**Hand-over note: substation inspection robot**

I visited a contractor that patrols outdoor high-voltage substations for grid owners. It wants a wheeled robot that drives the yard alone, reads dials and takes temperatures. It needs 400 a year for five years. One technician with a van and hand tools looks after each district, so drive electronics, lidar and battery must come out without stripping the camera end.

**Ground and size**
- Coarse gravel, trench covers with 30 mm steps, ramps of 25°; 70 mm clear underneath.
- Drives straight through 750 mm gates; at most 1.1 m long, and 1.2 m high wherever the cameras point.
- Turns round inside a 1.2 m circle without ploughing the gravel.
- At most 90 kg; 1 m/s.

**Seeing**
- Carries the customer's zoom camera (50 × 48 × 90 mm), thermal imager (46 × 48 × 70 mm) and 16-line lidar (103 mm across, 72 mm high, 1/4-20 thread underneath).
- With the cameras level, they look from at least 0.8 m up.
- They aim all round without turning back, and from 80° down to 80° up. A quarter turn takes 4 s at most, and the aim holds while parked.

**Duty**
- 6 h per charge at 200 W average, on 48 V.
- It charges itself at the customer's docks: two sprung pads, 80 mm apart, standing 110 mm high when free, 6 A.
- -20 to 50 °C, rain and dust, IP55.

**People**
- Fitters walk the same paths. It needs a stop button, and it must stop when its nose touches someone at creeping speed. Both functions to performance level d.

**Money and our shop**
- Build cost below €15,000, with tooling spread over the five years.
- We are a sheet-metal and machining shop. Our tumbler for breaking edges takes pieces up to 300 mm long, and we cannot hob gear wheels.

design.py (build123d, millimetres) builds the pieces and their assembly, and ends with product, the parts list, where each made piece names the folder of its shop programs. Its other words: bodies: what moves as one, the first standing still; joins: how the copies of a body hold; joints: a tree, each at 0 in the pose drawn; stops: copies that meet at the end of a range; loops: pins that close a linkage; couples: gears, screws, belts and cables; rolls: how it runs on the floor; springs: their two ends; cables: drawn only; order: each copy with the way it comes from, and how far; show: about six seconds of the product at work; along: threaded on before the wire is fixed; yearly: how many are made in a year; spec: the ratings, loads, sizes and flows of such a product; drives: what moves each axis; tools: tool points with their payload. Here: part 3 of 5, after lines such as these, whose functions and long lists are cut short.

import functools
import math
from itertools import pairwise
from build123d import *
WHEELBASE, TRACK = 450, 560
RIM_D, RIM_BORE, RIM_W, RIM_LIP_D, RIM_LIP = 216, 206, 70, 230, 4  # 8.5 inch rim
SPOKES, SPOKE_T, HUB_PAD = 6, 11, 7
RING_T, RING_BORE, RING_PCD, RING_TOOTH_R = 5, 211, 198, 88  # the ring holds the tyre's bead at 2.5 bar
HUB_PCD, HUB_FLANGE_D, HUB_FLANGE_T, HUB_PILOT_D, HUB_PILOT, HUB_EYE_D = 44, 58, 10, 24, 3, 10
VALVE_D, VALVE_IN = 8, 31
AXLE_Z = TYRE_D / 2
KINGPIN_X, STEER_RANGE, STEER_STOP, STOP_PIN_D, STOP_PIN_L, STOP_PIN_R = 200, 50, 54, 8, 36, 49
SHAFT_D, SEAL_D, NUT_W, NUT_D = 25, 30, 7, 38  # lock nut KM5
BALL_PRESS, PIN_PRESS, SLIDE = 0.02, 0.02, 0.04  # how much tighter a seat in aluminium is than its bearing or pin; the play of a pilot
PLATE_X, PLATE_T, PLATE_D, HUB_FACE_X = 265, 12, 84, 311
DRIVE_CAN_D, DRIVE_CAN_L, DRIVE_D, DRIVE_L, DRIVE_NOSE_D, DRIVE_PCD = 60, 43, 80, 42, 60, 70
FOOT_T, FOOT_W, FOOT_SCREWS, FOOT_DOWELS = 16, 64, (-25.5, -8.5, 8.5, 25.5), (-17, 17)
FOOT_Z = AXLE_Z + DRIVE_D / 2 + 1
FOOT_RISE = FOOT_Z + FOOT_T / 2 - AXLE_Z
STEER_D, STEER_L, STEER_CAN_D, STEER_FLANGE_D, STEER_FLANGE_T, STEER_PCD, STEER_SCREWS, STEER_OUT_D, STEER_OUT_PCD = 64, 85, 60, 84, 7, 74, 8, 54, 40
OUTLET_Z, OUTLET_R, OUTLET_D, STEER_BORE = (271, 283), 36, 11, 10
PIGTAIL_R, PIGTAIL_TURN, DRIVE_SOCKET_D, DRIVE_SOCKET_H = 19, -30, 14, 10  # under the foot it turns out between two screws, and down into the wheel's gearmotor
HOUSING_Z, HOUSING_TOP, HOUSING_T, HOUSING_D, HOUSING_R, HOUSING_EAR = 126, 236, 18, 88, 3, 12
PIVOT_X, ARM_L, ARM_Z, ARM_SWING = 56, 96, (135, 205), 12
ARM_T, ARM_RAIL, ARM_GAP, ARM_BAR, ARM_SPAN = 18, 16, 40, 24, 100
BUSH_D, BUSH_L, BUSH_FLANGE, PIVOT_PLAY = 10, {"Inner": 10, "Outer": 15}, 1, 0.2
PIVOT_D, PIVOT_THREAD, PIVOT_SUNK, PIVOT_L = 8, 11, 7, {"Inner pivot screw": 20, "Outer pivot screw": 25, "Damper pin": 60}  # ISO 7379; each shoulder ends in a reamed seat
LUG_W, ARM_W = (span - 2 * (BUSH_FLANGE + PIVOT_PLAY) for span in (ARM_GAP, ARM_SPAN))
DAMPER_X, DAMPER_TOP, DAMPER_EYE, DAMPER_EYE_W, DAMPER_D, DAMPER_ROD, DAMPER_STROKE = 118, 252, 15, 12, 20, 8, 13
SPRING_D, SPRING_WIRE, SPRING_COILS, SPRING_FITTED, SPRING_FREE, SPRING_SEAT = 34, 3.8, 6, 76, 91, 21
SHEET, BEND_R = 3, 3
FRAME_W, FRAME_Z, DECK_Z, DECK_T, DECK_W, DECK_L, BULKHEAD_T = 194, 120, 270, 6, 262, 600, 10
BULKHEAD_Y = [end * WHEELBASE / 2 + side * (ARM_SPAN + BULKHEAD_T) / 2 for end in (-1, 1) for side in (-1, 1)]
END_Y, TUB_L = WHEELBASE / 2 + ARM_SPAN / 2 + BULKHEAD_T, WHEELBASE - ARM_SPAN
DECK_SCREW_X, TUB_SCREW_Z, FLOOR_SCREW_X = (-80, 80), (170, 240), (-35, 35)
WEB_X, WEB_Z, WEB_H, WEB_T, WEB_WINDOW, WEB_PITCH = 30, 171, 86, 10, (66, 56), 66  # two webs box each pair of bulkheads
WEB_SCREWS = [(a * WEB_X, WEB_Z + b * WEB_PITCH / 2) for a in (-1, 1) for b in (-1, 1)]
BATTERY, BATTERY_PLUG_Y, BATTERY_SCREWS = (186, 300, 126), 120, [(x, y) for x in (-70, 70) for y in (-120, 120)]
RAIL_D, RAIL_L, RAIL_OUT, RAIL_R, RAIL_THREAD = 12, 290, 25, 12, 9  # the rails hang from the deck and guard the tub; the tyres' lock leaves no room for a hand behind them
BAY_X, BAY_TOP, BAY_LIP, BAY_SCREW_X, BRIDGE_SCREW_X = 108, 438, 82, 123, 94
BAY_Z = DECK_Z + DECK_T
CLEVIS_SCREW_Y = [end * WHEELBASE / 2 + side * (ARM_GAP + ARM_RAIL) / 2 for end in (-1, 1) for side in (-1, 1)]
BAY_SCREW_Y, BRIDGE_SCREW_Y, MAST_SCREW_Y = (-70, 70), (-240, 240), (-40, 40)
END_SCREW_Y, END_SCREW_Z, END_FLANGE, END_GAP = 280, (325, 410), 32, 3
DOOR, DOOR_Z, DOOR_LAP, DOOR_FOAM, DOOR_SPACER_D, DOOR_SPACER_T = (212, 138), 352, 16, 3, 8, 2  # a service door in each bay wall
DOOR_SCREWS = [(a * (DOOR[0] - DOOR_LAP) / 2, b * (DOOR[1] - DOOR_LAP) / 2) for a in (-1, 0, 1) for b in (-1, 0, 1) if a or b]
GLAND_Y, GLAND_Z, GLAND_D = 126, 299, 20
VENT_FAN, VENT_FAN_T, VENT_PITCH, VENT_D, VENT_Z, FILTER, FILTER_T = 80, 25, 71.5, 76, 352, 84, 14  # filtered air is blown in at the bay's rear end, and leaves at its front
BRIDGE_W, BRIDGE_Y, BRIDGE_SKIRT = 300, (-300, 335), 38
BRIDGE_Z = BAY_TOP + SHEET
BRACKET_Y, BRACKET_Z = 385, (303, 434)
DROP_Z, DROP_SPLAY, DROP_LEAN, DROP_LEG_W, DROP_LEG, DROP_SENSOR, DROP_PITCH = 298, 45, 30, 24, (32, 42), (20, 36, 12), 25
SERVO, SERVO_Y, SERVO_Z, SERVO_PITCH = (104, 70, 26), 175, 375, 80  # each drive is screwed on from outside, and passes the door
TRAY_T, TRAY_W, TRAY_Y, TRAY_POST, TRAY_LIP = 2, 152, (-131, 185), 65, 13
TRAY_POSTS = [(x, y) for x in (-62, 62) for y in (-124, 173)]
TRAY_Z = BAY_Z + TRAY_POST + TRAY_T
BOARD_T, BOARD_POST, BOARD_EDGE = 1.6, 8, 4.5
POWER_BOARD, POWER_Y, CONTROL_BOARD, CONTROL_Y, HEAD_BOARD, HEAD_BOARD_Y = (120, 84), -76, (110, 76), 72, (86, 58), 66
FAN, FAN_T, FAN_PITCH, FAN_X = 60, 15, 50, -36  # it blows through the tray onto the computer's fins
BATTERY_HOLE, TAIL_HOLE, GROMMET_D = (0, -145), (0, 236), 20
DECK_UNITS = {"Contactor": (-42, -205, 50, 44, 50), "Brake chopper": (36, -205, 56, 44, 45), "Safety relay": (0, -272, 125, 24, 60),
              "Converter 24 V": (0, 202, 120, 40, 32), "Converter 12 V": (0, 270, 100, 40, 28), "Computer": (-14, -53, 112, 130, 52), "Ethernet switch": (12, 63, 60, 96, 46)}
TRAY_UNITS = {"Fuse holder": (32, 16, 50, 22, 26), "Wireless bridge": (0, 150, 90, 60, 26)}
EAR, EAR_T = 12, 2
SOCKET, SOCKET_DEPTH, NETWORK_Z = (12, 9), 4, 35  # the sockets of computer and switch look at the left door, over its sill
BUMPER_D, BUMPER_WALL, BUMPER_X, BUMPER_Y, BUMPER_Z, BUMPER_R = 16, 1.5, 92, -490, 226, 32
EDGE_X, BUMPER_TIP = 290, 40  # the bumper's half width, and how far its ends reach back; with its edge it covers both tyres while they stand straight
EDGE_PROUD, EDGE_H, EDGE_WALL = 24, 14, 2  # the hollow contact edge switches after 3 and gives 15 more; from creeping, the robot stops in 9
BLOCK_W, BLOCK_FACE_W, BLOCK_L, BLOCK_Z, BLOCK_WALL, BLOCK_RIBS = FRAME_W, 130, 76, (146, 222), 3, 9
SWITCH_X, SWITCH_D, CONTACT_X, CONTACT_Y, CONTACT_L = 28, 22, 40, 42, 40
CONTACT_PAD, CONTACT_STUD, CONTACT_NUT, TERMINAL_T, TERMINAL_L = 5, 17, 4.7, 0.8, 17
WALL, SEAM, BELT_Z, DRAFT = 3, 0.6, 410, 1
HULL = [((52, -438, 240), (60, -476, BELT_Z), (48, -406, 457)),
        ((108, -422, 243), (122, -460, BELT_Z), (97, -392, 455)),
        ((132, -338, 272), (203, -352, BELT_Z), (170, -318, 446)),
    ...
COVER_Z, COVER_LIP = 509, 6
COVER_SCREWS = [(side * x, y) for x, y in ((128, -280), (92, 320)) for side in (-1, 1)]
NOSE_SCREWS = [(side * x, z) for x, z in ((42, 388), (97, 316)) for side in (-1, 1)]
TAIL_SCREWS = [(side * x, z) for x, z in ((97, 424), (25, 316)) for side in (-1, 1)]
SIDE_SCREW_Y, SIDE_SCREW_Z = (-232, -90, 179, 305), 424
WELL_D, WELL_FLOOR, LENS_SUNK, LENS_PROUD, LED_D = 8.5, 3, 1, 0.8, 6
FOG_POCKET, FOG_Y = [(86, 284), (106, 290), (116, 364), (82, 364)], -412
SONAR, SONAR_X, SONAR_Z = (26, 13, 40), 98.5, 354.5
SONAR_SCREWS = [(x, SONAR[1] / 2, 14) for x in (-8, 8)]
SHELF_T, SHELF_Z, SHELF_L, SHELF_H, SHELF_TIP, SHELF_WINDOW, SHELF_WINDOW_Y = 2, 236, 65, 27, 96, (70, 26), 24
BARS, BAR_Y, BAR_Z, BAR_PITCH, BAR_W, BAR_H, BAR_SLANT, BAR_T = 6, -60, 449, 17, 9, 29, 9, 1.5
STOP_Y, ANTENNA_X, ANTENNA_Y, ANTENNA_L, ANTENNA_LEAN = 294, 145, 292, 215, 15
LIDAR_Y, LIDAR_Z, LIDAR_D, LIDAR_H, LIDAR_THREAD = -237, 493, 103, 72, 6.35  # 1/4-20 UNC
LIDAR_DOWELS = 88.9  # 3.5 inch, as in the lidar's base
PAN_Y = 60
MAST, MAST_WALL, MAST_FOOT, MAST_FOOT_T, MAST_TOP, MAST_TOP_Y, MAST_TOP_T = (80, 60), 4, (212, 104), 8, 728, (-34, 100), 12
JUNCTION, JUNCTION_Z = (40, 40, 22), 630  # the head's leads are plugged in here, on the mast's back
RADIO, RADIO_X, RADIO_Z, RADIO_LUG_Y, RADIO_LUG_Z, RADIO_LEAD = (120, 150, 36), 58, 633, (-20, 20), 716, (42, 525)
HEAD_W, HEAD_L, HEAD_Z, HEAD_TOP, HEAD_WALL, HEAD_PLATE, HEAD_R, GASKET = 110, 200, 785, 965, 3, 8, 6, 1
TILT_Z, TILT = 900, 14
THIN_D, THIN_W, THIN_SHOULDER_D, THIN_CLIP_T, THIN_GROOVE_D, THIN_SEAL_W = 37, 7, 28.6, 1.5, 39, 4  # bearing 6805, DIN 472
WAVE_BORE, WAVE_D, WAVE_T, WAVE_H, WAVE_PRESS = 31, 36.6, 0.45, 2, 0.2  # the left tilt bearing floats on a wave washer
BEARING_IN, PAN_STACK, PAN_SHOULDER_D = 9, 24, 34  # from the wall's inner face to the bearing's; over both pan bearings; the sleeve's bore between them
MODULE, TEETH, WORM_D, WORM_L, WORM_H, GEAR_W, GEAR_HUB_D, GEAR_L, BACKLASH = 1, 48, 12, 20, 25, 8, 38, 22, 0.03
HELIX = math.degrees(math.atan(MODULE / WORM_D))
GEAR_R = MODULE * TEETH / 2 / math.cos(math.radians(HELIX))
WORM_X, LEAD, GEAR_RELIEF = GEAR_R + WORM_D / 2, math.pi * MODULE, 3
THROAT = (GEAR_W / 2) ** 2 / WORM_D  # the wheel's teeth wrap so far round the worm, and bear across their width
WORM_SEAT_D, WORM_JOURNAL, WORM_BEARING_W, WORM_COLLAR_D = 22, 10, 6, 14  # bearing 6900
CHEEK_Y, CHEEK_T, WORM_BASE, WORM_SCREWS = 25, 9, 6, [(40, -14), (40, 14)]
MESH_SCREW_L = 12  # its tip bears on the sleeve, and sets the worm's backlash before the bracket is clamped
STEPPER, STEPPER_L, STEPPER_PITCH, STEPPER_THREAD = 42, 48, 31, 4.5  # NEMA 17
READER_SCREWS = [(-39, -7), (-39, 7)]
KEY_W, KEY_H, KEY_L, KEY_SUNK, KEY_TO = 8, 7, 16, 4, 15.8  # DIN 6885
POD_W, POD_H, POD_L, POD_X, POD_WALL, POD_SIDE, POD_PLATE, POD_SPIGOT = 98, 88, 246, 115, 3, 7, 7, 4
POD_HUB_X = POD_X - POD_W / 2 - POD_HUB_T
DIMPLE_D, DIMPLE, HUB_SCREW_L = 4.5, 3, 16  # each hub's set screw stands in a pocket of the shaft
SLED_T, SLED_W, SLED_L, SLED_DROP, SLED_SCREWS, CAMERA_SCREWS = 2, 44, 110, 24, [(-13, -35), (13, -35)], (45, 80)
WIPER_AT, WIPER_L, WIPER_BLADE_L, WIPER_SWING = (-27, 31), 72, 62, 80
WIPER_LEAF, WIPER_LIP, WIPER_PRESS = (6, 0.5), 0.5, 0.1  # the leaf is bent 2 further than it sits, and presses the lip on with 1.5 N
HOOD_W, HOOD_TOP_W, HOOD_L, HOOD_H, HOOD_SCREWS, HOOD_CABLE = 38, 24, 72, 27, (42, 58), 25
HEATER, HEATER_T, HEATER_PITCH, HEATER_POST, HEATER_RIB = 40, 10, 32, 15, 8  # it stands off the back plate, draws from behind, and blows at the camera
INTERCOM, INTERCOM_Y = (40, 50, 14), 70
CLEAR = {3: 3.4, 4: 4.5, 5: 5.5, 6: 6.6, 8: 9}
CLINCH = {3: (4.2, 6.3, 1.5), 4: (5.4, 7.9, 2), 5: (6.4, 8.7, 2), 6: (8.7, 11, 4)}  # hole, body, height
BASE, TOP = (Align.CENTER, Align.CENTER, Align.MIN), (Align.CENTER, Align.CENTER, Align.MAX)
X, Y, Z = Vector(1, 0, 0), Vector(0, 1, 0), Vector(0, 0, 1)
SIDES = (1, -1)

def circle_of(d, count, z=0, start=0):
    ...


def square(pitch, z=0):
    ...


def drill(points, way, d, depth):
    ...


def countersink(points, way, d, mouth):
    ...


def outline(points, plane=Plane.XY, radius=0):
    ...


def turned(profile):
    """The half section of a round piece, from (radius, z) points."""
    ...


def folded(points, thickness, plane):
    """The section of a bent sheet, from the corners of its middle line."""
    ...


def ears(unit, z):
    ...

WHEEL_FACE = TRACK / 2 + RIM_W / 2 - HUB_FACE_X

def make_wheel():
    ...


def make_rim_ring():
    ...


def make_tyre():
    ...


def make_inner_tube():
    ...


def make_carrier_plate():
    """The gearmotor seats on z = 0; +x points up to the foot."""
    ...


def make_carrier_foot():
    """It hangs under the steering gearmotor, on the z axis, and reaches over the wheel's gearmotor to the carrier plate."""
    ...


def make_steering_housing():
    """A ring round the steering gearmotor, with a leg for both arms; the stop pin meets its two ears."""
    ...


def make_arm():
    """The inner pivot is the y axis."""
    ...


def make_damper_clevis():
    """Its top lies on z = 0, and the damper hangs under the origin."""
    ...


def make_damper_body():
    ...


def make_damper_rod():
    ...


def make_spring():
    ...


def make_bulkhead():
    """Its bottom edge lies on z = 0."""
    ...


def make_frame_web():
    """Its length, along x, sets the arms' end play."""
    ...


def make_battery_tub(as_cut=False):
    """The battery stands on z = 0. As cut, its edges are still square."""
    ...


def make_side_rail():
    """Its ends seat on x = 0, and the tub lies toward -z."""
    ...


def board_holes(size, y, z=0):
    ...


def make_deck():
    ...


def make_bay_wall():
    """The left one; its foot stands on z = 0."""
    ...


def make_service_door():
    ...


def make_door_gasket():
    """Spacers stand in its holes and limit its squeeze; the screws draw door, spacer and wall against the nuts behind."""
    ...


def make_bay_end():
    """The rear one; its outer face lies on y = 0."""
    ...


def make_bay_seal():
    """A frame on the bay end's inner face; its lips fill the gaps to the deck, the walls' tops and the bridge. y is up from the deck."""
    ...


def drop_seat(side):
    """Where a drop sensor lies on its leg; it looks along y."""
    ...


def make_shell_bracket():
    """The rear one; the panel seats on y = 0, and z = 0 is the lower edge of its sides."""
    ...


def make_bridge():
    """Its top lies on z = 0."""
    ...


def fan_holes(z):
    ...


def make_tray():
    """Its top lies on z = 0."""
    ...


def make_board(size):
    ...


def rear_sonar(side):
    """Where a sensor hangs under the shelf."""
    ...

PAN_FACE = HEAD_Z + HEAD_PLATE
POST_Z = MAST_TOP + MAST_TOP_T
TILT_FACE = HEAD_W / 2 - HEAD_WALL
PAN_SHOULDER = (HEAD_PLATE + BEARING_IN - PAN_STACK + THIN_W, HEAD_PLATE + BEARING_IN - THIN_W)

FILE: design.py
def make_camera_sled():
    """It seats on z = 0 and reaches back along -z; y is up."""
    shelf = -SLED_DROP - SLED_T / 2
    section = folded([(-POD_H / 2 + 4.5, -SLED_T / 2), (shelf, -SLED_T / 2), (shelf, -SLED_L)], SLED_T, Plane.YZ)
    with BuildPart() as sled:
        extrude(section, SLED_W / 2, both=True)
        drill([(x, y, 0) for x, y in SLED_SCREWS], -Z, CLEAR[3], SLED_T)
        drill([(0, -SLED_DROP, -z) for z in CAMERA_SCREWS], -Y, CLEAR[3], SLED_T)
    return sled.part


def make_lamp_hood():
    """Its front foot lies on the origin; it tapers back along +y."""
    with BuildPart() as hood:
        for y, height, top in ((0, HOOD_H, HOOD_TOP_W), (14, HOOD_H, HOOD_TOP_W), (HOOD_L, 5, HOOD_W - 6)):
            add(outline([(-HOOD_W / 2, 0), (HOOD_W / 2, 0), (top / 2, height), (-top / 2, height)], Plane.XZ.offset(-y)))
        loft(ruled=True)
        with Locations((0, 18, 0)):
            Box(20, 28, 18, align=BASE, mode=Mode.SUBTRACT)
        drill([(0, 0, HOOD_H / 2)], Y, 18, 12)
        drill([(0, y, 0) for y in HOOD_SCREWS], Z, CLEAR[3], 4)
        drill([(0, y, 4) for y in HOOD_SCREWS], Z, 6.5, HOOD_H)
    return hood.part


# Bought parts
def make_turned(profile):
    section = turned(profile)
    with BuildPart() as part:
        revolve(section, Axis.Z)
    return part.part


def make_ring(bore, outside, width, z=0):
    return make_turned([(bore / 2, z), (outside / 2, z), (outside / 2, z + width), (bore / 2, z + width)])


def make_stepped(*steps, bore=0):
    """A round part from (diameter, z from, z to) steps."""
    return make_turned([(bore / 2, steps[0][1]), *[(d / 2, z) for d, *ends in steps for z in ends], (bore / 2, steps[-1][2])])


@functools.cache
def make_screw(standard, d, length):
    head, height = {"ISO4762": {3: (5.5, 3), 4: (7, 4), 5: (8.5, 5), 6: (10, 6)}, "ISO7380": {3: (5.7, 1.65), 4: (7.6, 2.2), 5: (9.5, 2.75), 6: (10.5, 3.3)},
                    "ISO10642": {3: (6.72, 0), 4: (8.96, 0)}, "ISO4026": {3: (3, 0), 4: (4, 0)}}[standard][d]
    r, key = d / 2, {3: 2.5, 4: 3, 5: 4, 6: 5}[d] * {"ISO4762": 1, "ISO4026": 0.6}.get(standard, 0.8)
    crown = {"ISO4762": [(r, 0), (head / 2, 0), (head / 2, height - 0.3), (head / 2 - 0.3, height)], "ISO7380": [(r, 0), (head / 2, 0), (head / 2, 0.15 * height), (0.36 * head, 0.7 * height), (0.24 * head, height)],
             "ISO10642": [(r, r - head / 2), (head / 2, 0)], "ISO4026": [(r, 0)]}[standard]
    section = turned([(0, -length), (r - 0.4, -length), (r, 0.4 - length), *crown, (0, height)])
    with BuildPart() as screw:
        revolve(section, Axis.Z)
        with BuildSketch(Plane.XY.offset(height)):
            RegularPolygon(key / 2, 6, major_radius=False)
        extrude(amount=-0.4 * d, mode=Mode.SUBTRACT)
    return screw.part


def make_shoulder_screw(length):
    blank = make_stepped((6, -PIVOT_THREAD, -2.6), (4.6, -2.6, 0), (PIVOT_D - 0.02, 0, length), (13, length, length + 5.5))
    with BuildPart() as screw:
        add(blank)
        with BuildSketch(Plane.XY.offset(length + 5.5)):
            RegularPolygon(2, 6, major_radius=False)
        extrude(amount=-3.3, mode=Mode.SUBTRACT)
    return screw.part


def make_nut(d, across, height):
    with BuildPart() as nut:
        with BuildSketch():
            RegularPolygon(across / 2, 6, major_radius=False)
            Circle(d / 2, mode=Mode.SUBTRACT)
        extrude(amount=height)
    return nut.part


def make_lock_nut():
    blank = make_turned([(SHAFT_D / 2, 0), (15.8, 0), (NUT_D / 2, 2), (NUT_D / 2, NUT_W), (SHAFT_D / 2, NUT_W)])
    with BuildPart() as nut:
        add(blank)
        with PolarLocations(NUT_D / 2, 4):
            Box(4, 5, NUT_W, align=BASE, mode=Mode.SUBTRACT)
    return nut.part


@functools.cache
def make_clinch_nut(d):
    hole, body, height = CLINCH[d]
    return make_stepped((hole, -0.9, 0), (body, 0, height), bore=d)


def make_standoff(d, across, length, stud):
    with BuildPart() as standoff:
        with BuildSketch():
            RegularPolygon(across / 2, 6, major_radius=False)
        extrude(amount=length)
        Cylinder(d / 2, stud, align=TOP)
        drill([(0, 0, length)], -Z, d, min(length - 1.5, 8))
    return standoff.part


def make_circlip(groove, width, lug, thickness):
    with BuildPart() as clip:
        with BuildSketch():
            Circle(groove / 2)
            Circle(groove / 2 - width, mode=Mode.SUBTRACT)
            with PolarLocations(groove / 2 - lug + 2.5, 2, 248, 88):
                Circle(2.5)
                Circle(1.25, mode=Mode.SUBTRACT)
            Rectangle(7, groove, align=(Align.CENTER, Align.MAX), mode=Mode.SUBTRACT)
        extrude(amount=thickness)
    return clip.part


def make_seal(bore, outside, width):
    r, o = bore / 2, outside / 2
    return make_turned([(r + 1, 0), (o, 0), (o, width), (o - 1, width), (o - 1, 1.2), (r + 1.8, 1.2), (r + 1.3, width - 0.5), (r, width - 1), (r, width - 1.6)])


def make_bearing(bore, outside, width):
    """Its inner and its outer ring."""
    split_at = bore + 0.32 * (outside - bore)
    ring = lambda seat, other, edge: make_turned([(seat / 2 + edge, 0), (other / 2, 0), (other / 2, width), (seat / 2 + edge, width), (seat / 2, width - abs(edge)), (seat / 2, abs(edge))])
    return ring(bore, split_at, 0.35), ring(outside, split_at + 0.1, -0.35)


def make_wave_washer():
    """Three waves, drawn a little into what they press."""
    rise = (WAVE_H + WAVE_PRESS - WAVE_T) / 2
    rims = [Edge.make_spline([(x, y, rise * (1 + math.cos(k * math.pi / 6)) - WAVE_PRESS / 2) for k, (x, y, _) in enumerate(circle_of(d, 36, start=30))], periodic=True) for d in (WAVE_BORE, WAVE_D)]
    with BuildPart() as washer:
        extrude(Face.make_surface_from_curves(*rims), WAVE_T, dir=Z)
    return washer.part


def make_key():
    with BuildPart() as key:
        with BuildSketch():
            SlotOverall(KEY_L, KEY_W)
        extrude(amount=KEY_H)
    return key.part


def make_output_flange(d, holes, screw, bore=0):
    """The turning part of a gearmotor; its face lies on z = 0, and its bearing under it."""
    blank = make_stepped((46, -HUB_FLANGE_T - 10, -HUB_FLANGE_T - 5), (40, -HUB_FLANGE_T - 5, -HUB_FLANGE_T), (d, -HUB_FLANGE_T, 0), (HUB_PILOT_D - SLIDE, 0, HUB_PILOT), bore=bore)
    with BuildPart() as flange:
        add(blank)
        chamfer(flange.edges().group_by(Axis.Z)[-1], 0.5)
        drill(holes, -Z, screw, HUB_FLANGE_T)
    return flange.part


def gearmotor_mouth(d, face):
    """The end of a gearmotor's case, round the bearing of a flange whose face lies at z = face."""
    end = face - HUB_FLANGE_T
    return [(d / 2, end - 1), (d / 2 - 0.5, end - 0.5), (20.02, end - 0.5), (20.02, end - 4.98), (23.02, end - 4.98), (23.02, end - 10.02), (0, end - 10.02)]


def make_drive_motor():
    """It seats on z = 0."""
    r, can, nose, back = DRIVE_D / 2, DRIVE_CAN_D / 2, DRIVE_NOSE_D - SLIDE, -DRIVE_L - DRIVE_CAN_L
    section = turned([(0, back), (can - 3, back), (can, back + 3), (can, -DRIVE_L), (r - 2, -DRIVE_L), (r, 2 - DRIVE_L), (r, 0), (nose / 2, 0), *gearmotor_mouth(nose, HUB_FACE_X - PLATE_X)])
    beside = Y.rotate(Axis.Z, PIGTAIL_TURN) * 2 * PIGTAIL_R
    with BuildPart() as motor:
        revolve(section, Axis.Z)
        with BuildSketch(Plane.YZ), Locations((-beside.Y, KINGPIN_X + beside.X - PLATE_X)):  # its socket looks up
            Circle(DRIVE_SOCKET_D / 2)
        extrude(amount=DRIVE_SOCKET_H, both=True)
        drill(circle_of(DRIVE_PCD, 6, start=30), -Z, 5, 10)
    return motor.part


STEER_FACE = HOUSING_TOP - FOOT_Z - FOOT_T
OUTLETS = [Plane((0, 0, HOUSING_TOP - z), z_dir=-X.rotate(Axis.Z, 180 / STEER_SCREWS)).location for z in OUTLET_Z]  # between two screws


def make_steering_motor():
    """It seats on z = 0, with its output toward +z."""
    can, flange, body, back = STEER_CAN_D / 2, STEER_FLANGE_D / 2, STEER_D - SLIDE, STEER_FACE - STEER_L
    section = turned([(0, back), (can - 3, back), (can, back + 3), (can, -STEER_FLANGE_T), (flange, -STEER_FLANGE_T), (flange, 0), (body / 2, 0), *gearmotor_mouth(body, STEER_FACE)])
    with BuildPart() as motor:
        revolve(section, Axis.Z)
        with Locations(*OUTLETS):
            Cylinder(OUTLET_D / 2, OUTLET_R, align=BASE)
        drill(circle_of(STEER_PCD, STEER_SCREWS), -Z, CLEAR[4], STEER_FLANGE_T)
    return motor.part


def tooth_outline(turn, shift):
    """The involute teeth of the worm wheel, turned by an angle and shifted outward."""
    pitch, base, points = GEAR_R, GEAR_R * math.cos(math.radians(20)), []
    involute = lambda r: math.sqrt(max(r / base, 1) ** 2 - 1) - math.acos(min(base / r, 1))
    thickness = LEAD / 2 - BACKLASH + 2 * shift * math.tan(math.radians(20))
    flank = [(r, thickness / 2 / pitch + involute(pitch) - involute(r)) for r in (pitch - 1.25 * MODULE + shift, pitch + 0.75 * shift, pitch + MODULE + shift / 2)]
    for k in range(TEETH):
        points += [Vector(r, 0).rotate(Axis.Z, turn + 360 * k / TEETH + side * math.degrees(half)) for side in (-1, 1) for r, half in flank[::-side]]
    return Wire.make_polygon(points)


def make_worm_wheel():
    """The middle of its throated teeth lies on z = 0."""
    twist, start = math.degrees(GEAR_W / 2 * math.tan(math.radians(HELIX)) / (MODULE * TEETH / 2)), BEARING_IN - WORM_H
    teeth = Solid.make_loft([Pos(0, 0, side * GEAR_W / 2) * tooth_outline(side * twist, abs(side) * THROAT) for side in (-1, 0, 1)])
    with BuildPart() as wheel:
        add(teeth)
        with Locations((0, 0, start)):
            Cylinder(GEAR_HUB_D / 2, GEAR_L, align=BASE)
            Cylinder(GEAR_HUB_D / 2, GEAR_RELIEF, align=BASE, mode=Mode.SUBTRACT)
            Cylinder(THIN_SHOULDER_D / 2, GEAR_RELIEF, align=BASE)
            Cylinder(SHAFT_D / 2 + 0.01, GEAR_L, align=BASE, mode=Mode.SUBTRACT)
            Box(KEY_TO, KEY_W, GEAR_L, align=(Align.MIN, Align.CENTER, Align.MIN), mode=Mode.SUBTRACT)
        for z, way in ((start, Z), (start + GEAR_L, -Z)):
            countersink([(0, 0, z)], way, SHAFT_D, SHAFT_D + 0.8)
    return wheel.part


def make_stepper():
    with BuildPart() as motor:
        Box(STEPPER, STEPPER, STEPPER_L, align=TOP)
        chamfer(motor.edges().filter_by(Axis.Z), 4)
        Cylinder(WORM_SEAT_D / 2 - SLIDE, 2, align=BASE)
        drill([(0, 0, 2)], -Z, 15, 1)
        drill([(0, 0, 2)], -Z, 5.04, 12.05)
        drill(square(STEPPER_PITCH), -Z, 3, STEPPER_THREAD)
    return motor.part


def make_stepper_shaft():
    with BuildPart() as shaft:
        with Locations((0, 0, -10)):
            Cylinder(2.49, 32, align=BASE)
        with Locations((0, 4, 7)):
            Box(5, 4, 20, align=BASE, mode=Mode.SUBTRACT)
    return shaft.part


def make_encoder_reader():
    with BuildPart() as reader:
        with Locations((-34, 0, 0)):
            Box(20, 22, 18, align=BASE)
        drill([(x, y, 0) for x, y in READER_SCREWS], Z, 3, 8)
    return reader.part


BOXES = {name: unit[2:] for name, unit in (DECK_UNITS | TRAY_UNITS).items()} | {"Servo drive": SERVO, "Head junction": JUNCTION}


def sockets(name):
    """The mouths of a boxed unit's sockets; each looks along its z."""
    length, width, height = BOXES[name]
    row = lambda count, pitch, middle, way, out: [Plane(Vector(middle) + way * pitch * (k - (count - 1) / 2), Y if out == Z else way, out).location for k in range(count)]
    front = lambda count: row(count, 20, (0, width / 2, height / 2 - 3), X, Y)
    return {"Computer": row(4, 20, (length / 2, 20, NETWORK_Z), Y, X), "Ethernet switch": row(6, 15, (length / 2, 0, NETWORK_Z), Y, X), "Head junction": front(2),
            "Safety relay": row(10, 12, (0, 0, height), X, Z), "Contactor": front(2) + row(2, 14, (0, 0, height), X, Z),
            "Servo drive": front(2) + [mouth for end in SIDES for mouth in row(3, 20, (end * length / 2, 0, height / 2 - 3), Y, X * end)]}.get(name, front(length // 25))


def make_unit(name):
    """A boxed unit with a mounting ear at each end; a servo drive has two threads in its base instead."""
    length, width, height = BOXES[name]
    with BuildPart() as unit:
        Box(length, width, height, align=BASE)
        fillet(unit.edges().filter_by(Axis.Z), 3)
        if width > 55:
            with Locations((0, 0, height)), GridLocations(0, 8, 1, int(width / 8) - 1):
                Box(length, 4, 8, mode=Mode.SUBTRACT)
        with Locations(*sockets(name)):
            Box(*SOCKET, SOCKET_DEPTH, align=TOP, mode=Mode.SUBTRACT)
        if name == "Servo drive":
            drill(circle_of(SERVO_PITCH, 2), Z, 4, 9)
        else:
            Box(length + EAR + 10, min(width - 6, 30), EAR_T, align=BASE)
            drill(circle_of(length + EAR, 2), Z, CLEAR[4], EAR_T)
    return unit.part


def make_battery():
    with BuildPart() as battery:
        Box(*BATTERY, align=BASE)
        chamfer(battery.edges().filter_by(Axis.Y), 5)
        with Locations((0, BATTERY_PLUG_Y, BATTERY[2])):
            Box(36, 24, 14, align=BASE)
        drill([(x, y, 0) for x, y in BATTERY_SCREWS], Z, 6, 12)
    return battery.part


def make_lidar():
    """Its housing, and the window round it."""
    r = LIDAR_D / 2
    section = turned([(0, 0), (r, 0), (r, 12), (r - 3, 12), (r - 3, LIDAR_H - 15), (r, LIDAR_H - 15), (r, LIDAR_H - 2), (r - 2, LIDAR_H), (0, LIDAR_H)])
    with BuildPart() as housing:
        revolve(section, Axis.Z)
        drill([(0, 0, 0)], Z, LIDAR_THREAD, 9)
        drill(circle_of(LIDAR_DOWELS, 2), Z, 4.2, 5.5)
    return housing.part, make_ring(LIDAR_D - 6, LIDAR_D - 1, LIDAR_H - 27, 12)


def make_radio():
    """Its back lies on z = 0; x is along the robot, y is up."""
    width, height, depth = RADIO
    with BuildPart() as radio:
        for z, less in ((0, 0), (depth - 10, 1), (depth, 7)):
            with BuildSketch(Plane.XY.offset(z)) as shape:
                with BuildLine():
                    w, h = width / 2 - less, height / 2 - less
                    ends = [(w - 5, 3 - h), (w - 5, h - 3), (5 - w, h - 3), (5 - w, 3 - h)]
                    for k, middle in enumerate([(0, -h), (w, 0), (0, h), (-w, 0)]):
                        ThreePointArc(ends[k - 1], middle, ends[k])
                make_face()
                fillet(shape.vertices(), 10)
        loft(ruled=True)
        lugs = [(y, RADIO_LUG_Z - RADIO_Z, 0) for y in RADIO_LUG_Y]
        with Locations(*[(x, y - 3, 0) for x, y, _ in lugs]):
            Box(13, 20, 4, align=BASE)
        drill(lugs, Z, CLEAR[4], 4)
        with Locations(Plane((0, 2 - height / 2, depth / 2), z_dir=-Y)):
            Cylinder(5, 10, align=BASE)
    return radio.part


def make_antenna():
    base = make_stepped((6.35, -12, 0), (22, 0, 4), (18, 4, 16), (9, 16, 24))
    lean = Vector(0, math.sin(math.radians(ANTENNA_LEAN)), math.cos(math.radians(ANTENNA_LEAN)))
    with BuildPart() as antenna:
        add(base)
        for d, start, length in ((5, -2, 16), (2, 0, ANTENNA_L - 24), (6, 42, 16), (6, 122, 16), (3.4, ANTENNA_L - 34, 12)):
            with Locations(Plane(Z * 22 + lean * start, z_dir=lean)):
                Cylinder(d / 2, length, align=BASE)
    return antenna.part


def make_panel_switch(collar, rise):
    """The body of a switch for a 22 mm hole; its knob or barrel sits in the bore."""
    return make_turned([(0, -34), (10, -34), (10, -14), (SWITCH_D / 2, -14), (SWITCH_D / 2, 0), (collar / 2, 0), (collar / 2, rise - 1), (collar / 2 - 1, rise), (8.05, rise), (8.05, -8), (0, -8)])


def make_switch_key():
    with BuildPart() as key:
        with Locations((0, 0, -8)):
            Cylinder(8, 12, align=BASE)
        extrude(outline([(-4, 3), (4, 3), (4, 8), (11, 12), (11, 28), (-11, 28), (-11, 12), (-4, 8)], Plane.YZ, 1.5), 1, both=True)
        drill([(-1, 0, 22)], X, 5, 2)
    return key.part


def make_ring_terminal():
    """Its barrel points along +x."""
    with BuildPart() as terminal:
        with BuildSketch():
            Circle(5)
            Rectangle(TERMINAL_L, 4, align=(Align.MIN, Align.CENTER))
            Circle(2.65, mode=Mode.SUBTRACT)
        extrude(amount=TERMINAL_T)
        with Locations(Plane((TERMINAL_L, 0, 2.6), z_dir=-X)):
            Cylinder(2.5, 9, align=BASE)
    return terminal.part


def make_drop_sensor():
    with BuildPart() as sensor:
        Box(*DROP_SENSOR, align=BASE)
        drill([(0, side * DROP_PITCH / 2, 0) for side in SIDES], Z, 3, 8)
    return sensor.part


def make_sonar():
    with BuildPart() as sonar:
        Box(*SONAR, align=BASE)
        fillet(sonar.edges().filter_by(Axis.Z), 2.5)
        drill([(side * SONAR[0] / 4, 0, SONAR[2]) for side in SIDES], -Z, 10, 0.5)
        drill(SONAR_SCREWS, -Y, 3, 8)
    return sonar.part


def make_contact_edge():
    """It runs along the bumper's front and round both its corners."""
    with BuildPart() as edge:
        with BuildLine():
            FilletPolyline((-EDGE_X, BUMPER_R + 5), (-EDGE_X, 0), (EDGE_X, 0), (EDGE_X, BUMPER_R + 5), radius=BUMPER_R)
        with BuildSketch(Plane((-EDGE_X, BUMPER_R + 5, 0), X, -Y)):
            with Locations((-(BUMPER_D / 2 + EDGE_PROUD) / 2, 0)):
                SlotOverall(BUMPER_D / 2 + EDGE_PROUD, EDGE_H)
            with Locations((-(BUMPER_D + EDGE_PROUD) / 2, 0)):
                SlotOverall(EDGE_PROUD - 2 * EDGE_WALL, EDGE_H - 2 * EDGE_WALL, mode=Mode.SUBTRACT)
            Circle(BUMPER_D / 2, mode=Mode.SUBTRACT)
        sweep()
    return edge.part


def make_camera(width, length, lens_d):
    """Its lens looks along +z, from just behind the front plate."""
    with BuildPart() as camera:
        with Locations((0, 0, -22)):
            Box(width, 2 * SLED_DROP, length, align=TOP)
        with Locations((0, 0, -23)):
            Cylinder(lens_d / 2, 27, align=BASE)
        drill([(0, 0, 4)], -Z, lens_d - 8, 2)
        drill([(0, -SLED_DROP, -z) for z in CAMERA_SCREWS], Y, 3, 6)
    return camera.part


def make_intercom():
    with BuildPart() as intercom:
        Box(*INTERCOM, align=BASE)
        fillet(intercom.edges().filter_by(Axis.Z), 3)
        with Locations((0, 0, INTERCOM[2])), GridLocations(0, 16, 1, 3):
            Box(12, 6, 6, mode=Mode.SUBTRACT)
    return intercom.part


def make_wiper():
    """The shaft with its leaf spring and the blade's rail, and the rubber with its trailing lip; z = 0 is the window's face."""
    middle, start = WIPER_L - WIPER_BLADE_L / 2, (Align.MIN, Align.CENTER, Align.MIN)
    rubber = outline([(-1.5, 4), (-1.5, 2.5), (-WIPER_LIP / 2, 2.5), (1.5 - WIPER_LIP, -WIPER_PRESS), (1.5, -WIPER_PRESS), (WIPER_LIP / 2, 2.5), (1.5, 2.5), (1.5, 4)], Plane.YZ.offset(middle))
    with BuildPart() as arm:
        with Locations((0, 0, -POD_PLATE - 4)):
            Cylinder(2, POD_PLATE + 8, align=BASE)
        with Locations((0, 0, 4)):
            Cylinder(5, 4, align=BASE)
        with Locations((0, 0, 6.5)):
            Box(middle + 3, *WIPER_LEAF, align=start)
        with Locations((middle, 0, 4)):
            Cylinder(1.5, 3.5, align=BASE)
            Box(WIPER_BLADE_L, 3.5, 1, align=BASE)
    with BuildPart() as blade:
        extrude(rubber, WIPER_BLADE_L / 2, both=True)
    return arm.part, blade.part


def make_fan(size, thickness, pitch, screw=4):
    r = size / 2 - 1.5
    with BuildPart() as fan:
        Box(size, size, thickness, align=BASE)
        with BuildSketch():
            Circle(r)
            Circle(r / 2, mode=Mode.SUBTRACT)
            with PolarLocations(0.75 * r, 7):
                Rectangle(0.7 * r, 2, rotation=25, mode=Mode.SUBTRACT)
        extrude(amount=thickness, mode=Mode.SUBTRACT)
        drill(square(pitch), Z, CLEAR[screw], thickness)
    return fan.part


def make_filter():
    """It seats on z = 0, and y is up; its louvres fall outward."""
    with BuildPart() as hood:
        Box(FILTER, FILTER, FILTER_T, align=BASE)
        fillet(hood.edges().filter_by(Axis.Z), 4)
        drill([(0, 0, 0)], Z, VENT_D, FILTER_T / 2)
        with Locations((0, 0, 0.75 * FILTER_T)), GridLocations(0, 8, 1, 8):
            Box(VENT_D - 16, 4, FILTER_T, rotation=(45, 0, 0), mode=Mode.SUBTRACT)
        drill(square(VENT_PITCH), Z, 4, 9)
    return hood.part


# Places
def on(points, way, within=Location()):
    """A place at each point, with z along way."""
    return [within * Plane(point, z_dir=way).location for point in points]


def frame(origin, x, z):
    return Plane(origin, x, z).location


def each(frames, places):
    return [outer * inner for outer in frames for inner in places]


def axle(x):
    return frame((x, 0, AXLE_Z), Z, X)


CORNER_NAMES = ("front left", "rear left", "front right", "rear right")
HALVES, FLIP = (Location(), Rot(0, 0, 180)), Rot(180, 0, 0)
CORNERS = [Pos(0, end * WHEELBASE / 2) * half for half in HALVES for end in (-1, 1)]

KINGPINS = each(CORNERS, [Pos(KINGPIN_X, 0)])
STEERING_MOTORS = each(KINGPINS, [Pos(0, 0, HOUSING_TOP) * FLIP])
STEERING_CASES = [motor * Rot(0, 0, -turn * 360 / STEER_SCREWS) for motor, turn in zip(STEERING_MOTORS, (0, 1, 1, 0))]  # their outlets lean toward the robot's middle
CARRIERS, WHEELS = (each(CORNERS, [axle(x)]) for x in (PLATE_X, HUB_FACE_X))
WEBS = [frame((side * WEB_X, end * WHEELBASE / 2, WEB_Z), Y, X) for end in (-1, 1) for side in SIDES]
SERVOS = each(HALVES, [frame((BAY_X, end * SERVO_Y, SERVO_Z), Y, -X) for end in (-1, 1)])
GLANDS = each(HALVES, on([(BAY_X + SHEET, end * GLAND_Y, GLAND_Z) for end in SIDES], X))
VENTS = each(HALVES, [frame((0, DECK_L / 2, VENT_Z), -X, Y)])
DROP_SENSORS = each(HALVES, [Pos(0, BRACKET_Y, BRACKET_Z[0]) * drop_seat(side) for side in SIDES])
SONARS = [frame((side * SONAR_X, FOG_Y, SONAR_Z), X, -Y) for side in SIDES]
SHELF = Pos(0, END_Y, SHELF_Z)
REAR_SONARS = [SHELF * rear_sonar(side) for side in SIDES]
BLOCK_Y, JUNCTION_AT = END_Y + GASKET, frame((0, MAST[1] / 2, JUNCTION_Z), -X, Y)
TAIL_SWITCHES = [frame((side * SWITCH_X, BLOCK_Y + BLOCK_L - LENS_SUNK, sum(BLOCK_Z) / 2), X, Y) for side in SIDES]
CONTACTS = [Pos(0, BLOCK_Y, BLOCK_Z[0]) * Rot(DRAFT, 0, 0) * Pos(side * CONTACT_X, CONTACT_Y) for side in SIDES]
TERMINALS = [contact * Pos(0, 0, CONTACT_PAD + CONTACT_NUT) * turn for contact, turn in zip(CONTACTS, HALVES[::-1])]
DOORS = each(HALVES, [frame((BAY_X + SHEET, 0, DOOR_Z), Y, X)])
DOOR_HOLES = each(DOORS, [Pos(x, y) for x, y in DOOR_SCREWS])
UNITS = {name: Pos(x, y, z) * HALVES[name.startswith(("Converter", "Fuse"))] for units, z in ((DECK_UNITS, BAY_Z), (TRAY_UNITS, TRAY_Z)) for name, (x, y, *_) in units.items()}
STOP, ANTENNAS = Pos(0, STOP_Y, COVER_Z), [Pos(side * ANTENNA_X, ANTENNA_Y, COVER_Z) for side in SIDES]
BOARD_POSTS = board_holes(POWER_BOARD, POWER_Y, TRAY_Z) + board_holes(CONTROL_BOARD, CONTROL_Y, TRAY_Z)
POST, PAN, TILTED = Pos(0, PAN_Y, POST_Z), Pos(0, PAN_Y, HEAD_Z), Pos(0, PAN_Y, TILT_Z) * Rot(-TILT, 0, 0)
CROSS = TILTED * frame((0, 0, 0), -Z, X)
WORM_DRIVES = [Pos(0, PAN_Y, PAN_FACE), frame((-TILT_FACE, PAN_Y, TILT_Z), Z, X)]
WORM_AXES = each(WORM_DRIVES, [frame((WORM_X, 0, WORM_H), -X, Y)])
WORMS = [WORM_AXES[0], WORM_AXES[1] * Rot(0, 0, TILT * TEETH)]
WORM_WHEELS = [WORM_DRIVES[0] * Pos(0, 0, WORM_H), CROSS * Pos(0, 0, WORM_H - TILT_FACE)]
MOTOR_FACE = Pos(0, 0, 1 - CHEEK_Y - CHEEK_T)
WORM_BEARINGS = each(WORM_AXES, [Pos(0, 0, CHEEK_Y), Pos(0, 0, -CHEEK_Y - WORM_BEARING_W)])
TILT_SLEEVES = [frame((side * HEAD_W / 2, PAN_Y, TILT_Z), Z, -X * side) for side in (-1, 1)]
THIN_SEATS = [PAN * Pos(0, 0, z) for z in (PAN_SHOULDER[0] - THIN_W, HEAD_PLATE + BEARING_IN - THIN_W)] + each(TILT_SLEEVES, [Pos(0, 0, HEAD_WALL + BEARING_IN - THIN_W)])
THIN_BEARINGS = THIN_SEATS[:-1] + [THIN_SEATS[-1] * Pos(0, 0, WAVE_H)]
HEAD_ENDS = [Pos(0, PAN_Y, PAN_FACE) * FLIP, Pos(0, PAN_Y, HEAD_TOP - HEAD_PLATE)]
POD_HUBS = [CROSS * turn * Pos(0, 0, POD_HUB_X) for turn in (FLIP, Location())]  # the camera's, on the right, then the thermal imager's
PODS = [TILTED * frame((side * POD_X, 0, 0), X * side, -Y * side) for side in (-1, 1)]
POD_FRONTS, POD_BACKS = ([TILTED * frame((side * POD_X, end * (POD_L / 2 - POD_PLATE), 0), -X * end, Y * end) for side in (-1, 1)] for end in (-1, 1))
SLEDS = each(POD_FRONTS, [Pos(0, 0, -POD_SPIGOT)])
WIPER, HOOD = POD_FRONTS[0] * Pos(*WIPER_AT, POD_PLATE), TILTED * Pos(-POD_X, -POD_L / 2, POD_H / 2)
INTERCOM_AT = TILTED * Pos(POD_X, INTERCOM_Y, POD_WALL - POD_H / 2)
HEATER_AT = POD_BACKS[0] * Pos(0, 0, -POD_SPIGOT - HEATER_POST) * FLIP


def side_bar(side, k):
    (belt_x, _, _), (edge_x, _, edge_z) = HULL[4][1:]
    lean = (belt_x - edge_x) / (edge_z - BELT_Z)
    out = Vector(side, 0, lean).normalized()
    return frame(Vector(side * (belt_x - (BAR_Z - BELT_Z) * lean), BAR_Y + k * BAR_PITCH, BAR_Z) + out * BAR_T * (side < 0), Y, out * side)


def shell_screws(lift):
    """Where the screws of nose, tail, side panels and top cover pass their sheet, lift above its face."""
    return (on([(x, -BRACKET_Y - lift, z) for x, z in NOSE_SCREWS], -Y) + on([(x, BRACKET_Y + lift, z) for x, z in TAIL_SCREWS], Y)
            + [place for side in SIDES for place in on([(side * (BRIDGE_W / 2 + lift), y, SIDE_SCREW_Z) for y in SIDE_SCREW_Y], X * side)] + on([(x, y, BRIDGE_Z + lift) for x, y in COVER_SCREWS], Z))


def end_screws(x):
    return each(HALVES, [place for side in SIDES for place in on([(side * x, END_SCREW_Y, z) for z in END_SCREW_Z], X * side)])


def bridge_screws(ys, z):
    return on([(side * BRIDGE_SCREW_X, y, z) for side in SIDES for y in ys], Z)


def web_ends(points, out):
    """At each bulkhead in turn, so far out from the webs' ends, with z outward."""
    return [place for end in (-1, 1) for side in (-1, 1) for place in on([(x, end * WHEELBASE / 2 + side * (ARM_SPAN / 2 + out), z) for x, z in points], Y * side)]


def pivots(x, y):
    """On both sides of both arms, with z outward."""
    return each(CORNERS, [place for z in ARM_Z for side in SIDES for place in on([(x, side * y, z)], Y * side)])


SCREWS = {  # standard, thread, length
    "Wheel screw": ("ISO7380", 6, 14), "Ring screw": ("ISO7380", 4, 12), "Foot screw": ("ISO4762", 5, 25), "Carrier screw": ("ISO4762", 6, 25), "Drive screw": ("ISO4762", 5, 20),
    "Steering screw": ("ISO4762", 4, 16), "Deck screw": ("ISO7380", 5, 14), "Tub screw": ("ISO7380", 5, 12), "Rail screw": ("ISO4762", 6, 16), "Battery screw": ("ISO7380", 6, 12),
    "Clevis screw": ("ISO4762", 5, 16), "Bay screw": ("ISO7380", 5, 8), "End screw": ("ISO4762", 4, 12), "Servo screw": ("ISO4762", 4, 10), "Unit screw": ("ISO4762", 4, 8),
    "Tray screw": ("ISO4762", 4, 8), "Board screw": ("ISO4762", 3, 6), "Sensor screw": ("ISO4762", 3, 8), "Bridge screw": ("ISO7380", 6, 12), "Mast screw": ("ISO4762", 6, 20),
    "Riser screw": ("ISO4762", 4, 40), "Bumper screw": ("ISO7380", 5, 12), "Block screw": ("ISO4762", 5, 12), "Shell screw": ("ISO4762", 4, 10), "Pedestal screw": ("ISO4762", 4, 8),
    "Radio screw": ("ISO4762", 4, 10), "Post screw": ("ISO4762", 5, 20), "Neck screw": ("ISO10642", 4, 14), "Sleeve screw": ("ISO10642", 3, 6), "Pan bracket screw": ("ISO4762", 4, 14),
    "Tilt bracket screw": ("ISO7380", 4, 8), "Pan reader screw": ("ISO4762", 3, 14), "Tilt reader screw": ("ISO7380", 3, 10), "Stepper screw": ("ISO4762", 3, 12),
    "Worm set screw": ("ISO4026", 3, 4), "Hub set screw": ("ISO4026", 4, HUB_SCREW_L), "Pod hub screw": ("ISO10642", 4, 14), "Head screw": ("ISO4762", 4, 16), "Pod screw": ("ISO4762", 4, 16),
    "Sled screw": ("ISO4762", 3, 6), "Camera screw": ("ISO4762", 3, 6), "Hood screw": ("ISO4762", 3, 8), "Door screw": ("ISO7380", 4, 12),
    "Web screw": ("ISO7380", 5, 20), "Fan screw": ("ISO4762", 4, 20), "Junction screw": ("ISO4762", 4, 8), "Mesh screw": ("ISO4026", 3, MESH_SCREW_L),
    "Inlet screw": ("ISO4762", 4, 35), "Outlet screw": ("ISO4762", 4, 10), "Shelf screw": ("ISO7380", 5, 12), "Heater screw": ("ISO4762", 3, 16)}


def screws(name, places):
    return copies(make_screw(*SCREWS[name]), places)


def unit(name):
    return UNITS[name] * make_unit(name)


def copies(piece, places):
    return [place * piece for place in places]


if __name__ == "__main__":
    thin_inner, thin_outer = make_bearing(SHAFT_D, THIN_D, THIN_W)
    worm_inner, worm_outer = make_bearing(WORM_JOURNAL, WORM_SEAT_D, WORM_BEARING_W)
    (lidar, lidar_window), (wiper_arm, wiper_blade) = make_lidar(), make_wiper()
    board_post, switch_nut = make_standoff(3, 5.5, BOARD_POST, 4), make_nut(SWITCH_D, 26, 4)
    bush = lambda name: make_stepped((BUSH_D, BUSH_FLANGE - BUSH_L[name], 0), (15, 0, BUSH_FLANGE), bore=PIVOT_D + 0.06)
    grommet = lambda panel: make_stepped((GROMMET_D + 2, -2, 0), (GROMMET_D, 0, panel), (GROMMET_D + 6, panel, panel + 2), bore=GROMMET_D - 5)
    assembly = Compound(children=[
        *copies(make_bulkhead(), [Pos(0, y, FRAME_Z) for y in BULKHEAD_Y]),  # Bulkhead
        *copies(make_frame_web(), WEBS),  # Frame web
        *copies(make_stepped((4, 0, 16)), web_ends([(side * WEB_X, WEB_Z) for side in SIDES], -8)),  # Web dowel
        *screws("Web screw", web_ends(WEB_SCREWS, BULKHEAD_T)),  # Web screw
        Pos(0, 0, FRAME_Z) * make_battery_tub(),  # Battery tub-1
        *screws("Tub screw", each(HALVES, on([(FRAME_W / 2 + SHEET, y, z) for y in BULKHEAD_Y[1:3] for z in TUB_SCREW_Z], X))),  # Tub screw
        *screws("Tub screw", on([(x, y, FRAME_Z - SHEET) for x in FLOOR_SCREW_X for y in BULKHEAD_Y[1:3]], -Z)),  # Tub screw
        *copies(make_side_rail(), each(HALVES, [frame((BAY_SCREW_X, 0, DECK_Z), -Z, X)])),  # Side rail
        *screws("Rail screw", each(HALVES, on([(BAY_SCREW_X, end * RAIL_L / 2, BAY_Z + SHEET) for end in SIDES], Z))),  # Rail screw
        Pos(0, 0, FRAME_Z) * make_battery(),  # Battery-1
        *screws("Battery screw", on([(x, y, FRAME_Z - SHEET) for x, y in BATTERY_SCREWS], -Z)),  # Battery screw
        Pos(0, 0, DECK_Z) * make_deck(),  # Deck-1
        *screws("Deck screw", on([(x, y, BAY_Z) for x in DECK_SCREW_X for y in BULKHEAD_Y], Z)),  # Deck screw
        *copies(grommet(DECK_T), [Pos(*BATTERY_HOLE, DECK_Z), Pos(*TAIL_HOLE, DECK_Z)]),  # Deck grommet

        *copies(make_arm(), each(CORNERS, [Pos(PIVOT_X, 0, z) for z in ARM_Z])),  # Suspension arm
        *copies(bush("Inner"), each(pivots(PIVOT_X, ARM_SPAN / 2), [FLIP])),  # Inner bush
        *copies(bush("Outer"), each(pivots(PIVOT_X + ARM_L, ARM_GAP / 2), [FLIP])),  # Outer bush
        *copies(make_shoulder_screw(PIVOT_L["Inner pivot screw"]), pivots(PIVOT_X, ARM_W / 2 - PIVOT_SUNK)),  # Inner pivot screw
        *copies(make_shoulder_screw(PIVOT_L["Outer pivot screw"]), pivots(PIVOT_X + ARM_L, LUG_W / 2 - PIVOT_SUNK)),  # Outer pivot screw
        *copies(make_damper_clevis(), each(CORNERS, [Pos(DAMPER_X, 0, DECK_Z)])),  # Damper clevis
        *copies(make_damper_body(), each(CORNERS, [Pos(DAMPER_X, 0, DAMPER_TOP)])),  # Damper body
        *copies(make_damper_rod(), each(CORNERS, [Pos(DAMPER_X, 0, ARM_Z[0])])),  # Damper rod
        *copies(make_spring(), each(CORNERS, [Pos(DAMPER_X, 0, ARM_Z[0] + SPRING_SEAT)])),  # Suspension spring
        *copies(make_ring(DAMPER_D, SPRING_D + 2, 5), each(CORNERS, [Pos(DAMPER_X, 0, ARM_Z[0] + SPRING_SEAT + SPRING_FITTED)])),  # Spring collar
        *copies(make_shoulder_screw(PIVOT_L["Damper pin"]), each(CORNERS, on([(DAMPER_X, PIVOT_L["Damper pin"] - ARM_GAP / 2 - ARM_RAIL, z) for z in (ARM_Z[0], DAMPER_TOP)], -Y))),  # Damper pin

        *copies(make_steering_housing(), each(KINGPINS, [Pos(0, 0, HOUSING_TOP)])),  # Steering housing
        *copies(make_steering_motor(), STEERING_CASES),  # Steering gearmotor
        *copies(make_output_flange(STEER_OUT_D, circle_of(STEER_OUT_PCD, 6, start=30), 5, STEER_BORE), each(STEERING_MOTORS, [Pos(0, 0, STEER_FACE)])),  # Steering gearmotor shaft
        *screws("Steering screw", each(STEERING_MOTORS, on(circle_of(STEER_PCD, STEER_SCREWS, -STEER_FLANGE_T), -Z))),  # Steering screw
        *copies(make_carrier_foot(), each(KINGPINS, [Pos(0, 0, FOOT_Z)])),  # Carrier foot
        *copies(make_stepped((STOP_PIN_D, 0, STOP_PIN_L)), each(KINGPINS, [Pos(STOP_PIN_R, 0, FOOT_Z)])),  # Stop pin
        *screws("Foot screw", each(KINGPINS, on(circle_of(STEER_OUT_PCD, 6, FOOT_Z, 30), -Z))),  # Foot screw
        *copies(make_carrier_plate(), CARRIERS),  # Carrier plate
        *copies(make_stepped((5, 0, 18)), each(CARRIERS, [Pos(FOOT_RISE, y, -8) for y in FOOT_DOWELS])),  # Carrier dowel
        *screws("Carrier screw", each(CARRIERS, on([(FOOT_RISE, y, PLATE_T) for y in FOOT_SCREWS], Z))),  # Carrier screw
        *copies(make_drive_motor(), CARRIERS),  # Wheel gearmotor
        *copies(make_output_flange(HUB_FLANGE_D, circle_of(HUB_PCD, SPOKES), 6), WHEELS),  # Wheel gearmotor shaft
        *screws("Drive screw", each(CARRIERS, on(circle_of(DRIVE_PCD, 6, PLATE_T, 30), Z))),  # Drive screw
        *copies(make_wheel(), WHEELS),  # Wheel
        *copies(make_tyre(), each(WHEELS, [Pos(0, 0, WHEEL_FACE - RIM_W / 2)])),  # Tyre
        *copies(make_inner_tube(), each(WHEELS, [Pos(0, 0, WHEEL_FACE - RIM_W / 2)])),  # Inner tube
        *copies(make_stepped((VALVE_D, 0, 14), (6, 14, 22)), each(WHEELS, on([(0, RIM_D / 2 - 0.1, WHEEL_FACE - VALVE_IN)], -Y))),  # Tyre valve
        *copies(make_rim_ring(), each(WHEELS, [Pos(0, 0, WHEEL_FACE)])),  # Rim ring
        *screws("Ring screw", each(WHEELS, on(circle_of(RING_PCD, SPOKES, WHEEL_FACE + RING_T), Z))),  # Ring screw
        *screws("Wheel screw", each(WHEELS, on(circle_of(HUB_PCD, SPOKES, HUB_PAD), Z))),  # Wheel screw

        *copies(make_bay_wall(), each(HALVES, [Pos(0, 0, BAY_Z)])),  # Bay wall
        *screws("Clevis screw", each(HALVES, on([(BAY_SCREW_X, y, BAY_Z + SHEET) for y in CLEVIS_SCREW_Y], Z))),  # Clevis screw
        *screws("Bay screw", each(HALVES, on([(BAY_SCREW_X, y, BAY_Z + SHEET) for y in BAY_SCREW_Y], Z))),  # Bay screw
        *copies(make_stepped((GLAND_D, -9, 0), (26, 0, 5), (22, 5, 20), bore=13), GLANDS),  # Cable gland
        *copies(make_nut(GLAND_D, 24, 4), each(GLANDS, [Pos(0, 0, -SHEET - 4)])),  # Gland nut
        *copies(make_unit("Servo drive"), SERVOS),  # Servo drive
        *screws("Servo screw", each(SERVOS, on(circle_of(SERVO_PITCH, 2, -SHEET), -Z))),  # Servo screw
        *copies(make_clinch_nut(4), each(DOOR_HOLES, [Pos(0, 0, -SHEET) * FLIP])),  # Door nut
        *copies(make_ring(4.3, DOOR_SPACER_D, DOOR_SPACER_T), DOOR_HOLES),  # Door spacer
        *copies(make_door_gasket(), each(DOORS, [Pos(0, 0, (DOOR_SPACER_T - DOOR_FOAM) / 2)])),  # Door gasket
        *copies(make_service_door(), each(DOORS, [Pos(0, 0, DOOR_SPACER_T)])),  # Service door
        *screws("Door screw", each(DOOR_HOLES, [Pos(0, 0, DOOR_SPACER_T + SHEET)])),  # Door screw
        *copies(make_bay_end(), each(HALVES, [Pos(0, DECK_L / 2, BAY_Z)])),  # Bay end
        *copies(make_bay_seal(), each(HALVES, [frame((0, DECK_L / 2 - SHEET, BAY_Z), X, -Y)])),  # Bay seal
        *copies(make_filter(), VENTS),  # Air filter
        VENTS[0] * Pos(0, 0, -SHEET - VENT_FAN_T) * make_fan(VENT_FAN, VENT_FAN_T, VENT_PITCH),  # Filter fan-1
        *screws("Inlet screw", on(square(VENT_PITCH, -SHEET - VENT_FAN_T), -Z, VENTS[0])),  # Inlet screw
        *screws("Outlet screw", on(square(VENT_PITCH, -SHEET), -Z, VENTS[1])),  # Outlet screw
        *copies(make_clinch_nut(4), each(end_screws(BAY_X - SHEET), [FLIP])),  # End nut
        *copies(make_shell_bracket(), each(HALVES, [Pos(0, BRACKET_Y, BRACKET_Z[0])])),  # Shell bracket
        *screws("End screw", end_screws(BAY_X + 2 * SHEET)),  # End screw
        *copies(make_drop_sensor(), DROP_SENSORS),  # Drop sensor
        *screws("Sensor screw", each(DROP_SENSORS, on([(0, side * DROP_PITCH / 2, -SHEET) for side in SIDES], -Z))),  # Sensor screw
        unit("Contactor"),  # Contactor-1
        unit("Brake chopper"),  # Brake chopper-1
        unit("Fuse holder"),  # Fuse holder-1
        unit("Safety relay"),  # Safety relay-1
        unit("Converter 24 V"),  # Converter 24 V-1
        unit("Converter 12 V"),  # Converter 12 V-1
        unit("Computer"),  # Computer-1
        unit("Ethernet switch"),  # Ethernet switch-1
        unit("Wireless bridge"),  # Wireless bridge-1
        *screws("Unit screw", on([hole for units, z in ((DECK_UNITS, BAY_Z), (TRAY_UNITS, TRAY_Z)) for unit in units.values() for hole in ears(unit, z + EAR_T)], Z)),  # Unit screw
        Pos(0, POWER_Y, TRAY_Z + BOARD_POST) * make_board(POWER_BOARD),  # Power board-1
        Pos(0, CONTROL_Y, TRAY_Z + BOARD_POST) * make_board(CONTROL_BOARD),  # Controller board-1
        Pos(0, PAN_Y + HEAD_BOARD_Y, PAN_FACE + BOARD_POST) * make_board(HEAD_BOARD),  # Head board-1
        *copies(board_post, on(BOARD_POSTS + board_holes(HEAD_BOARD, PAN_Y + HEAD_BOARD_Y, PAN_FACE), Z)),  # Board standoff
        *screws("Board screw", each(on(BOARD_POSTS + board_holes(HEAD_BOARD, PAN_Y + HEAD_BOARD_Y, PAN_FACE), Z), [Pos(0, 0, BOARD_POST + BOARD_T)])),  # Board screw
        *copies(make_standoff(4, 7, TRAY_POST, 6), [Pos(x, y, BAY_Z) for x, y in TRAY_POSTS]),  # Tray standoff
        Pos(0, 0, TRAY_Z) * make_tray(),  # Electronics tray-1
        *copies(make_clinch_nut(4), on([hole for unit in TRAY_UNITS.values() for hole in ears(unit, TRAY_Z - TRAY_T)], -Z)),  # Tray nut
        *copies(make_clinch_nut(3), on(BOARD_POSTS, -Z, Pos(0, 0, -TRAY_T))),  # Board nut
        Pos(FAN_X, 0, TRAY_Z) * make_fan(FAN, FAN_T, FAN_PITCH),  # Bay fan-1
        *copies(make_clinch_nut(4), on(fan_holes(TRAY_Z - TRAY_T), -Z)),  # Fan nut
        *screws("Fan screw", on(fan_holes(TRAY_Z + FAN_T), Z)),  # Fan screw
        *screws("Tray screw", [Pos(x, y, TRAY_Z) for x, y in TRAY_POSTS]),  # Tray screw
        Pos(0, 0, BRIDGE_Z) * make_bridge(),  # Bridge-1
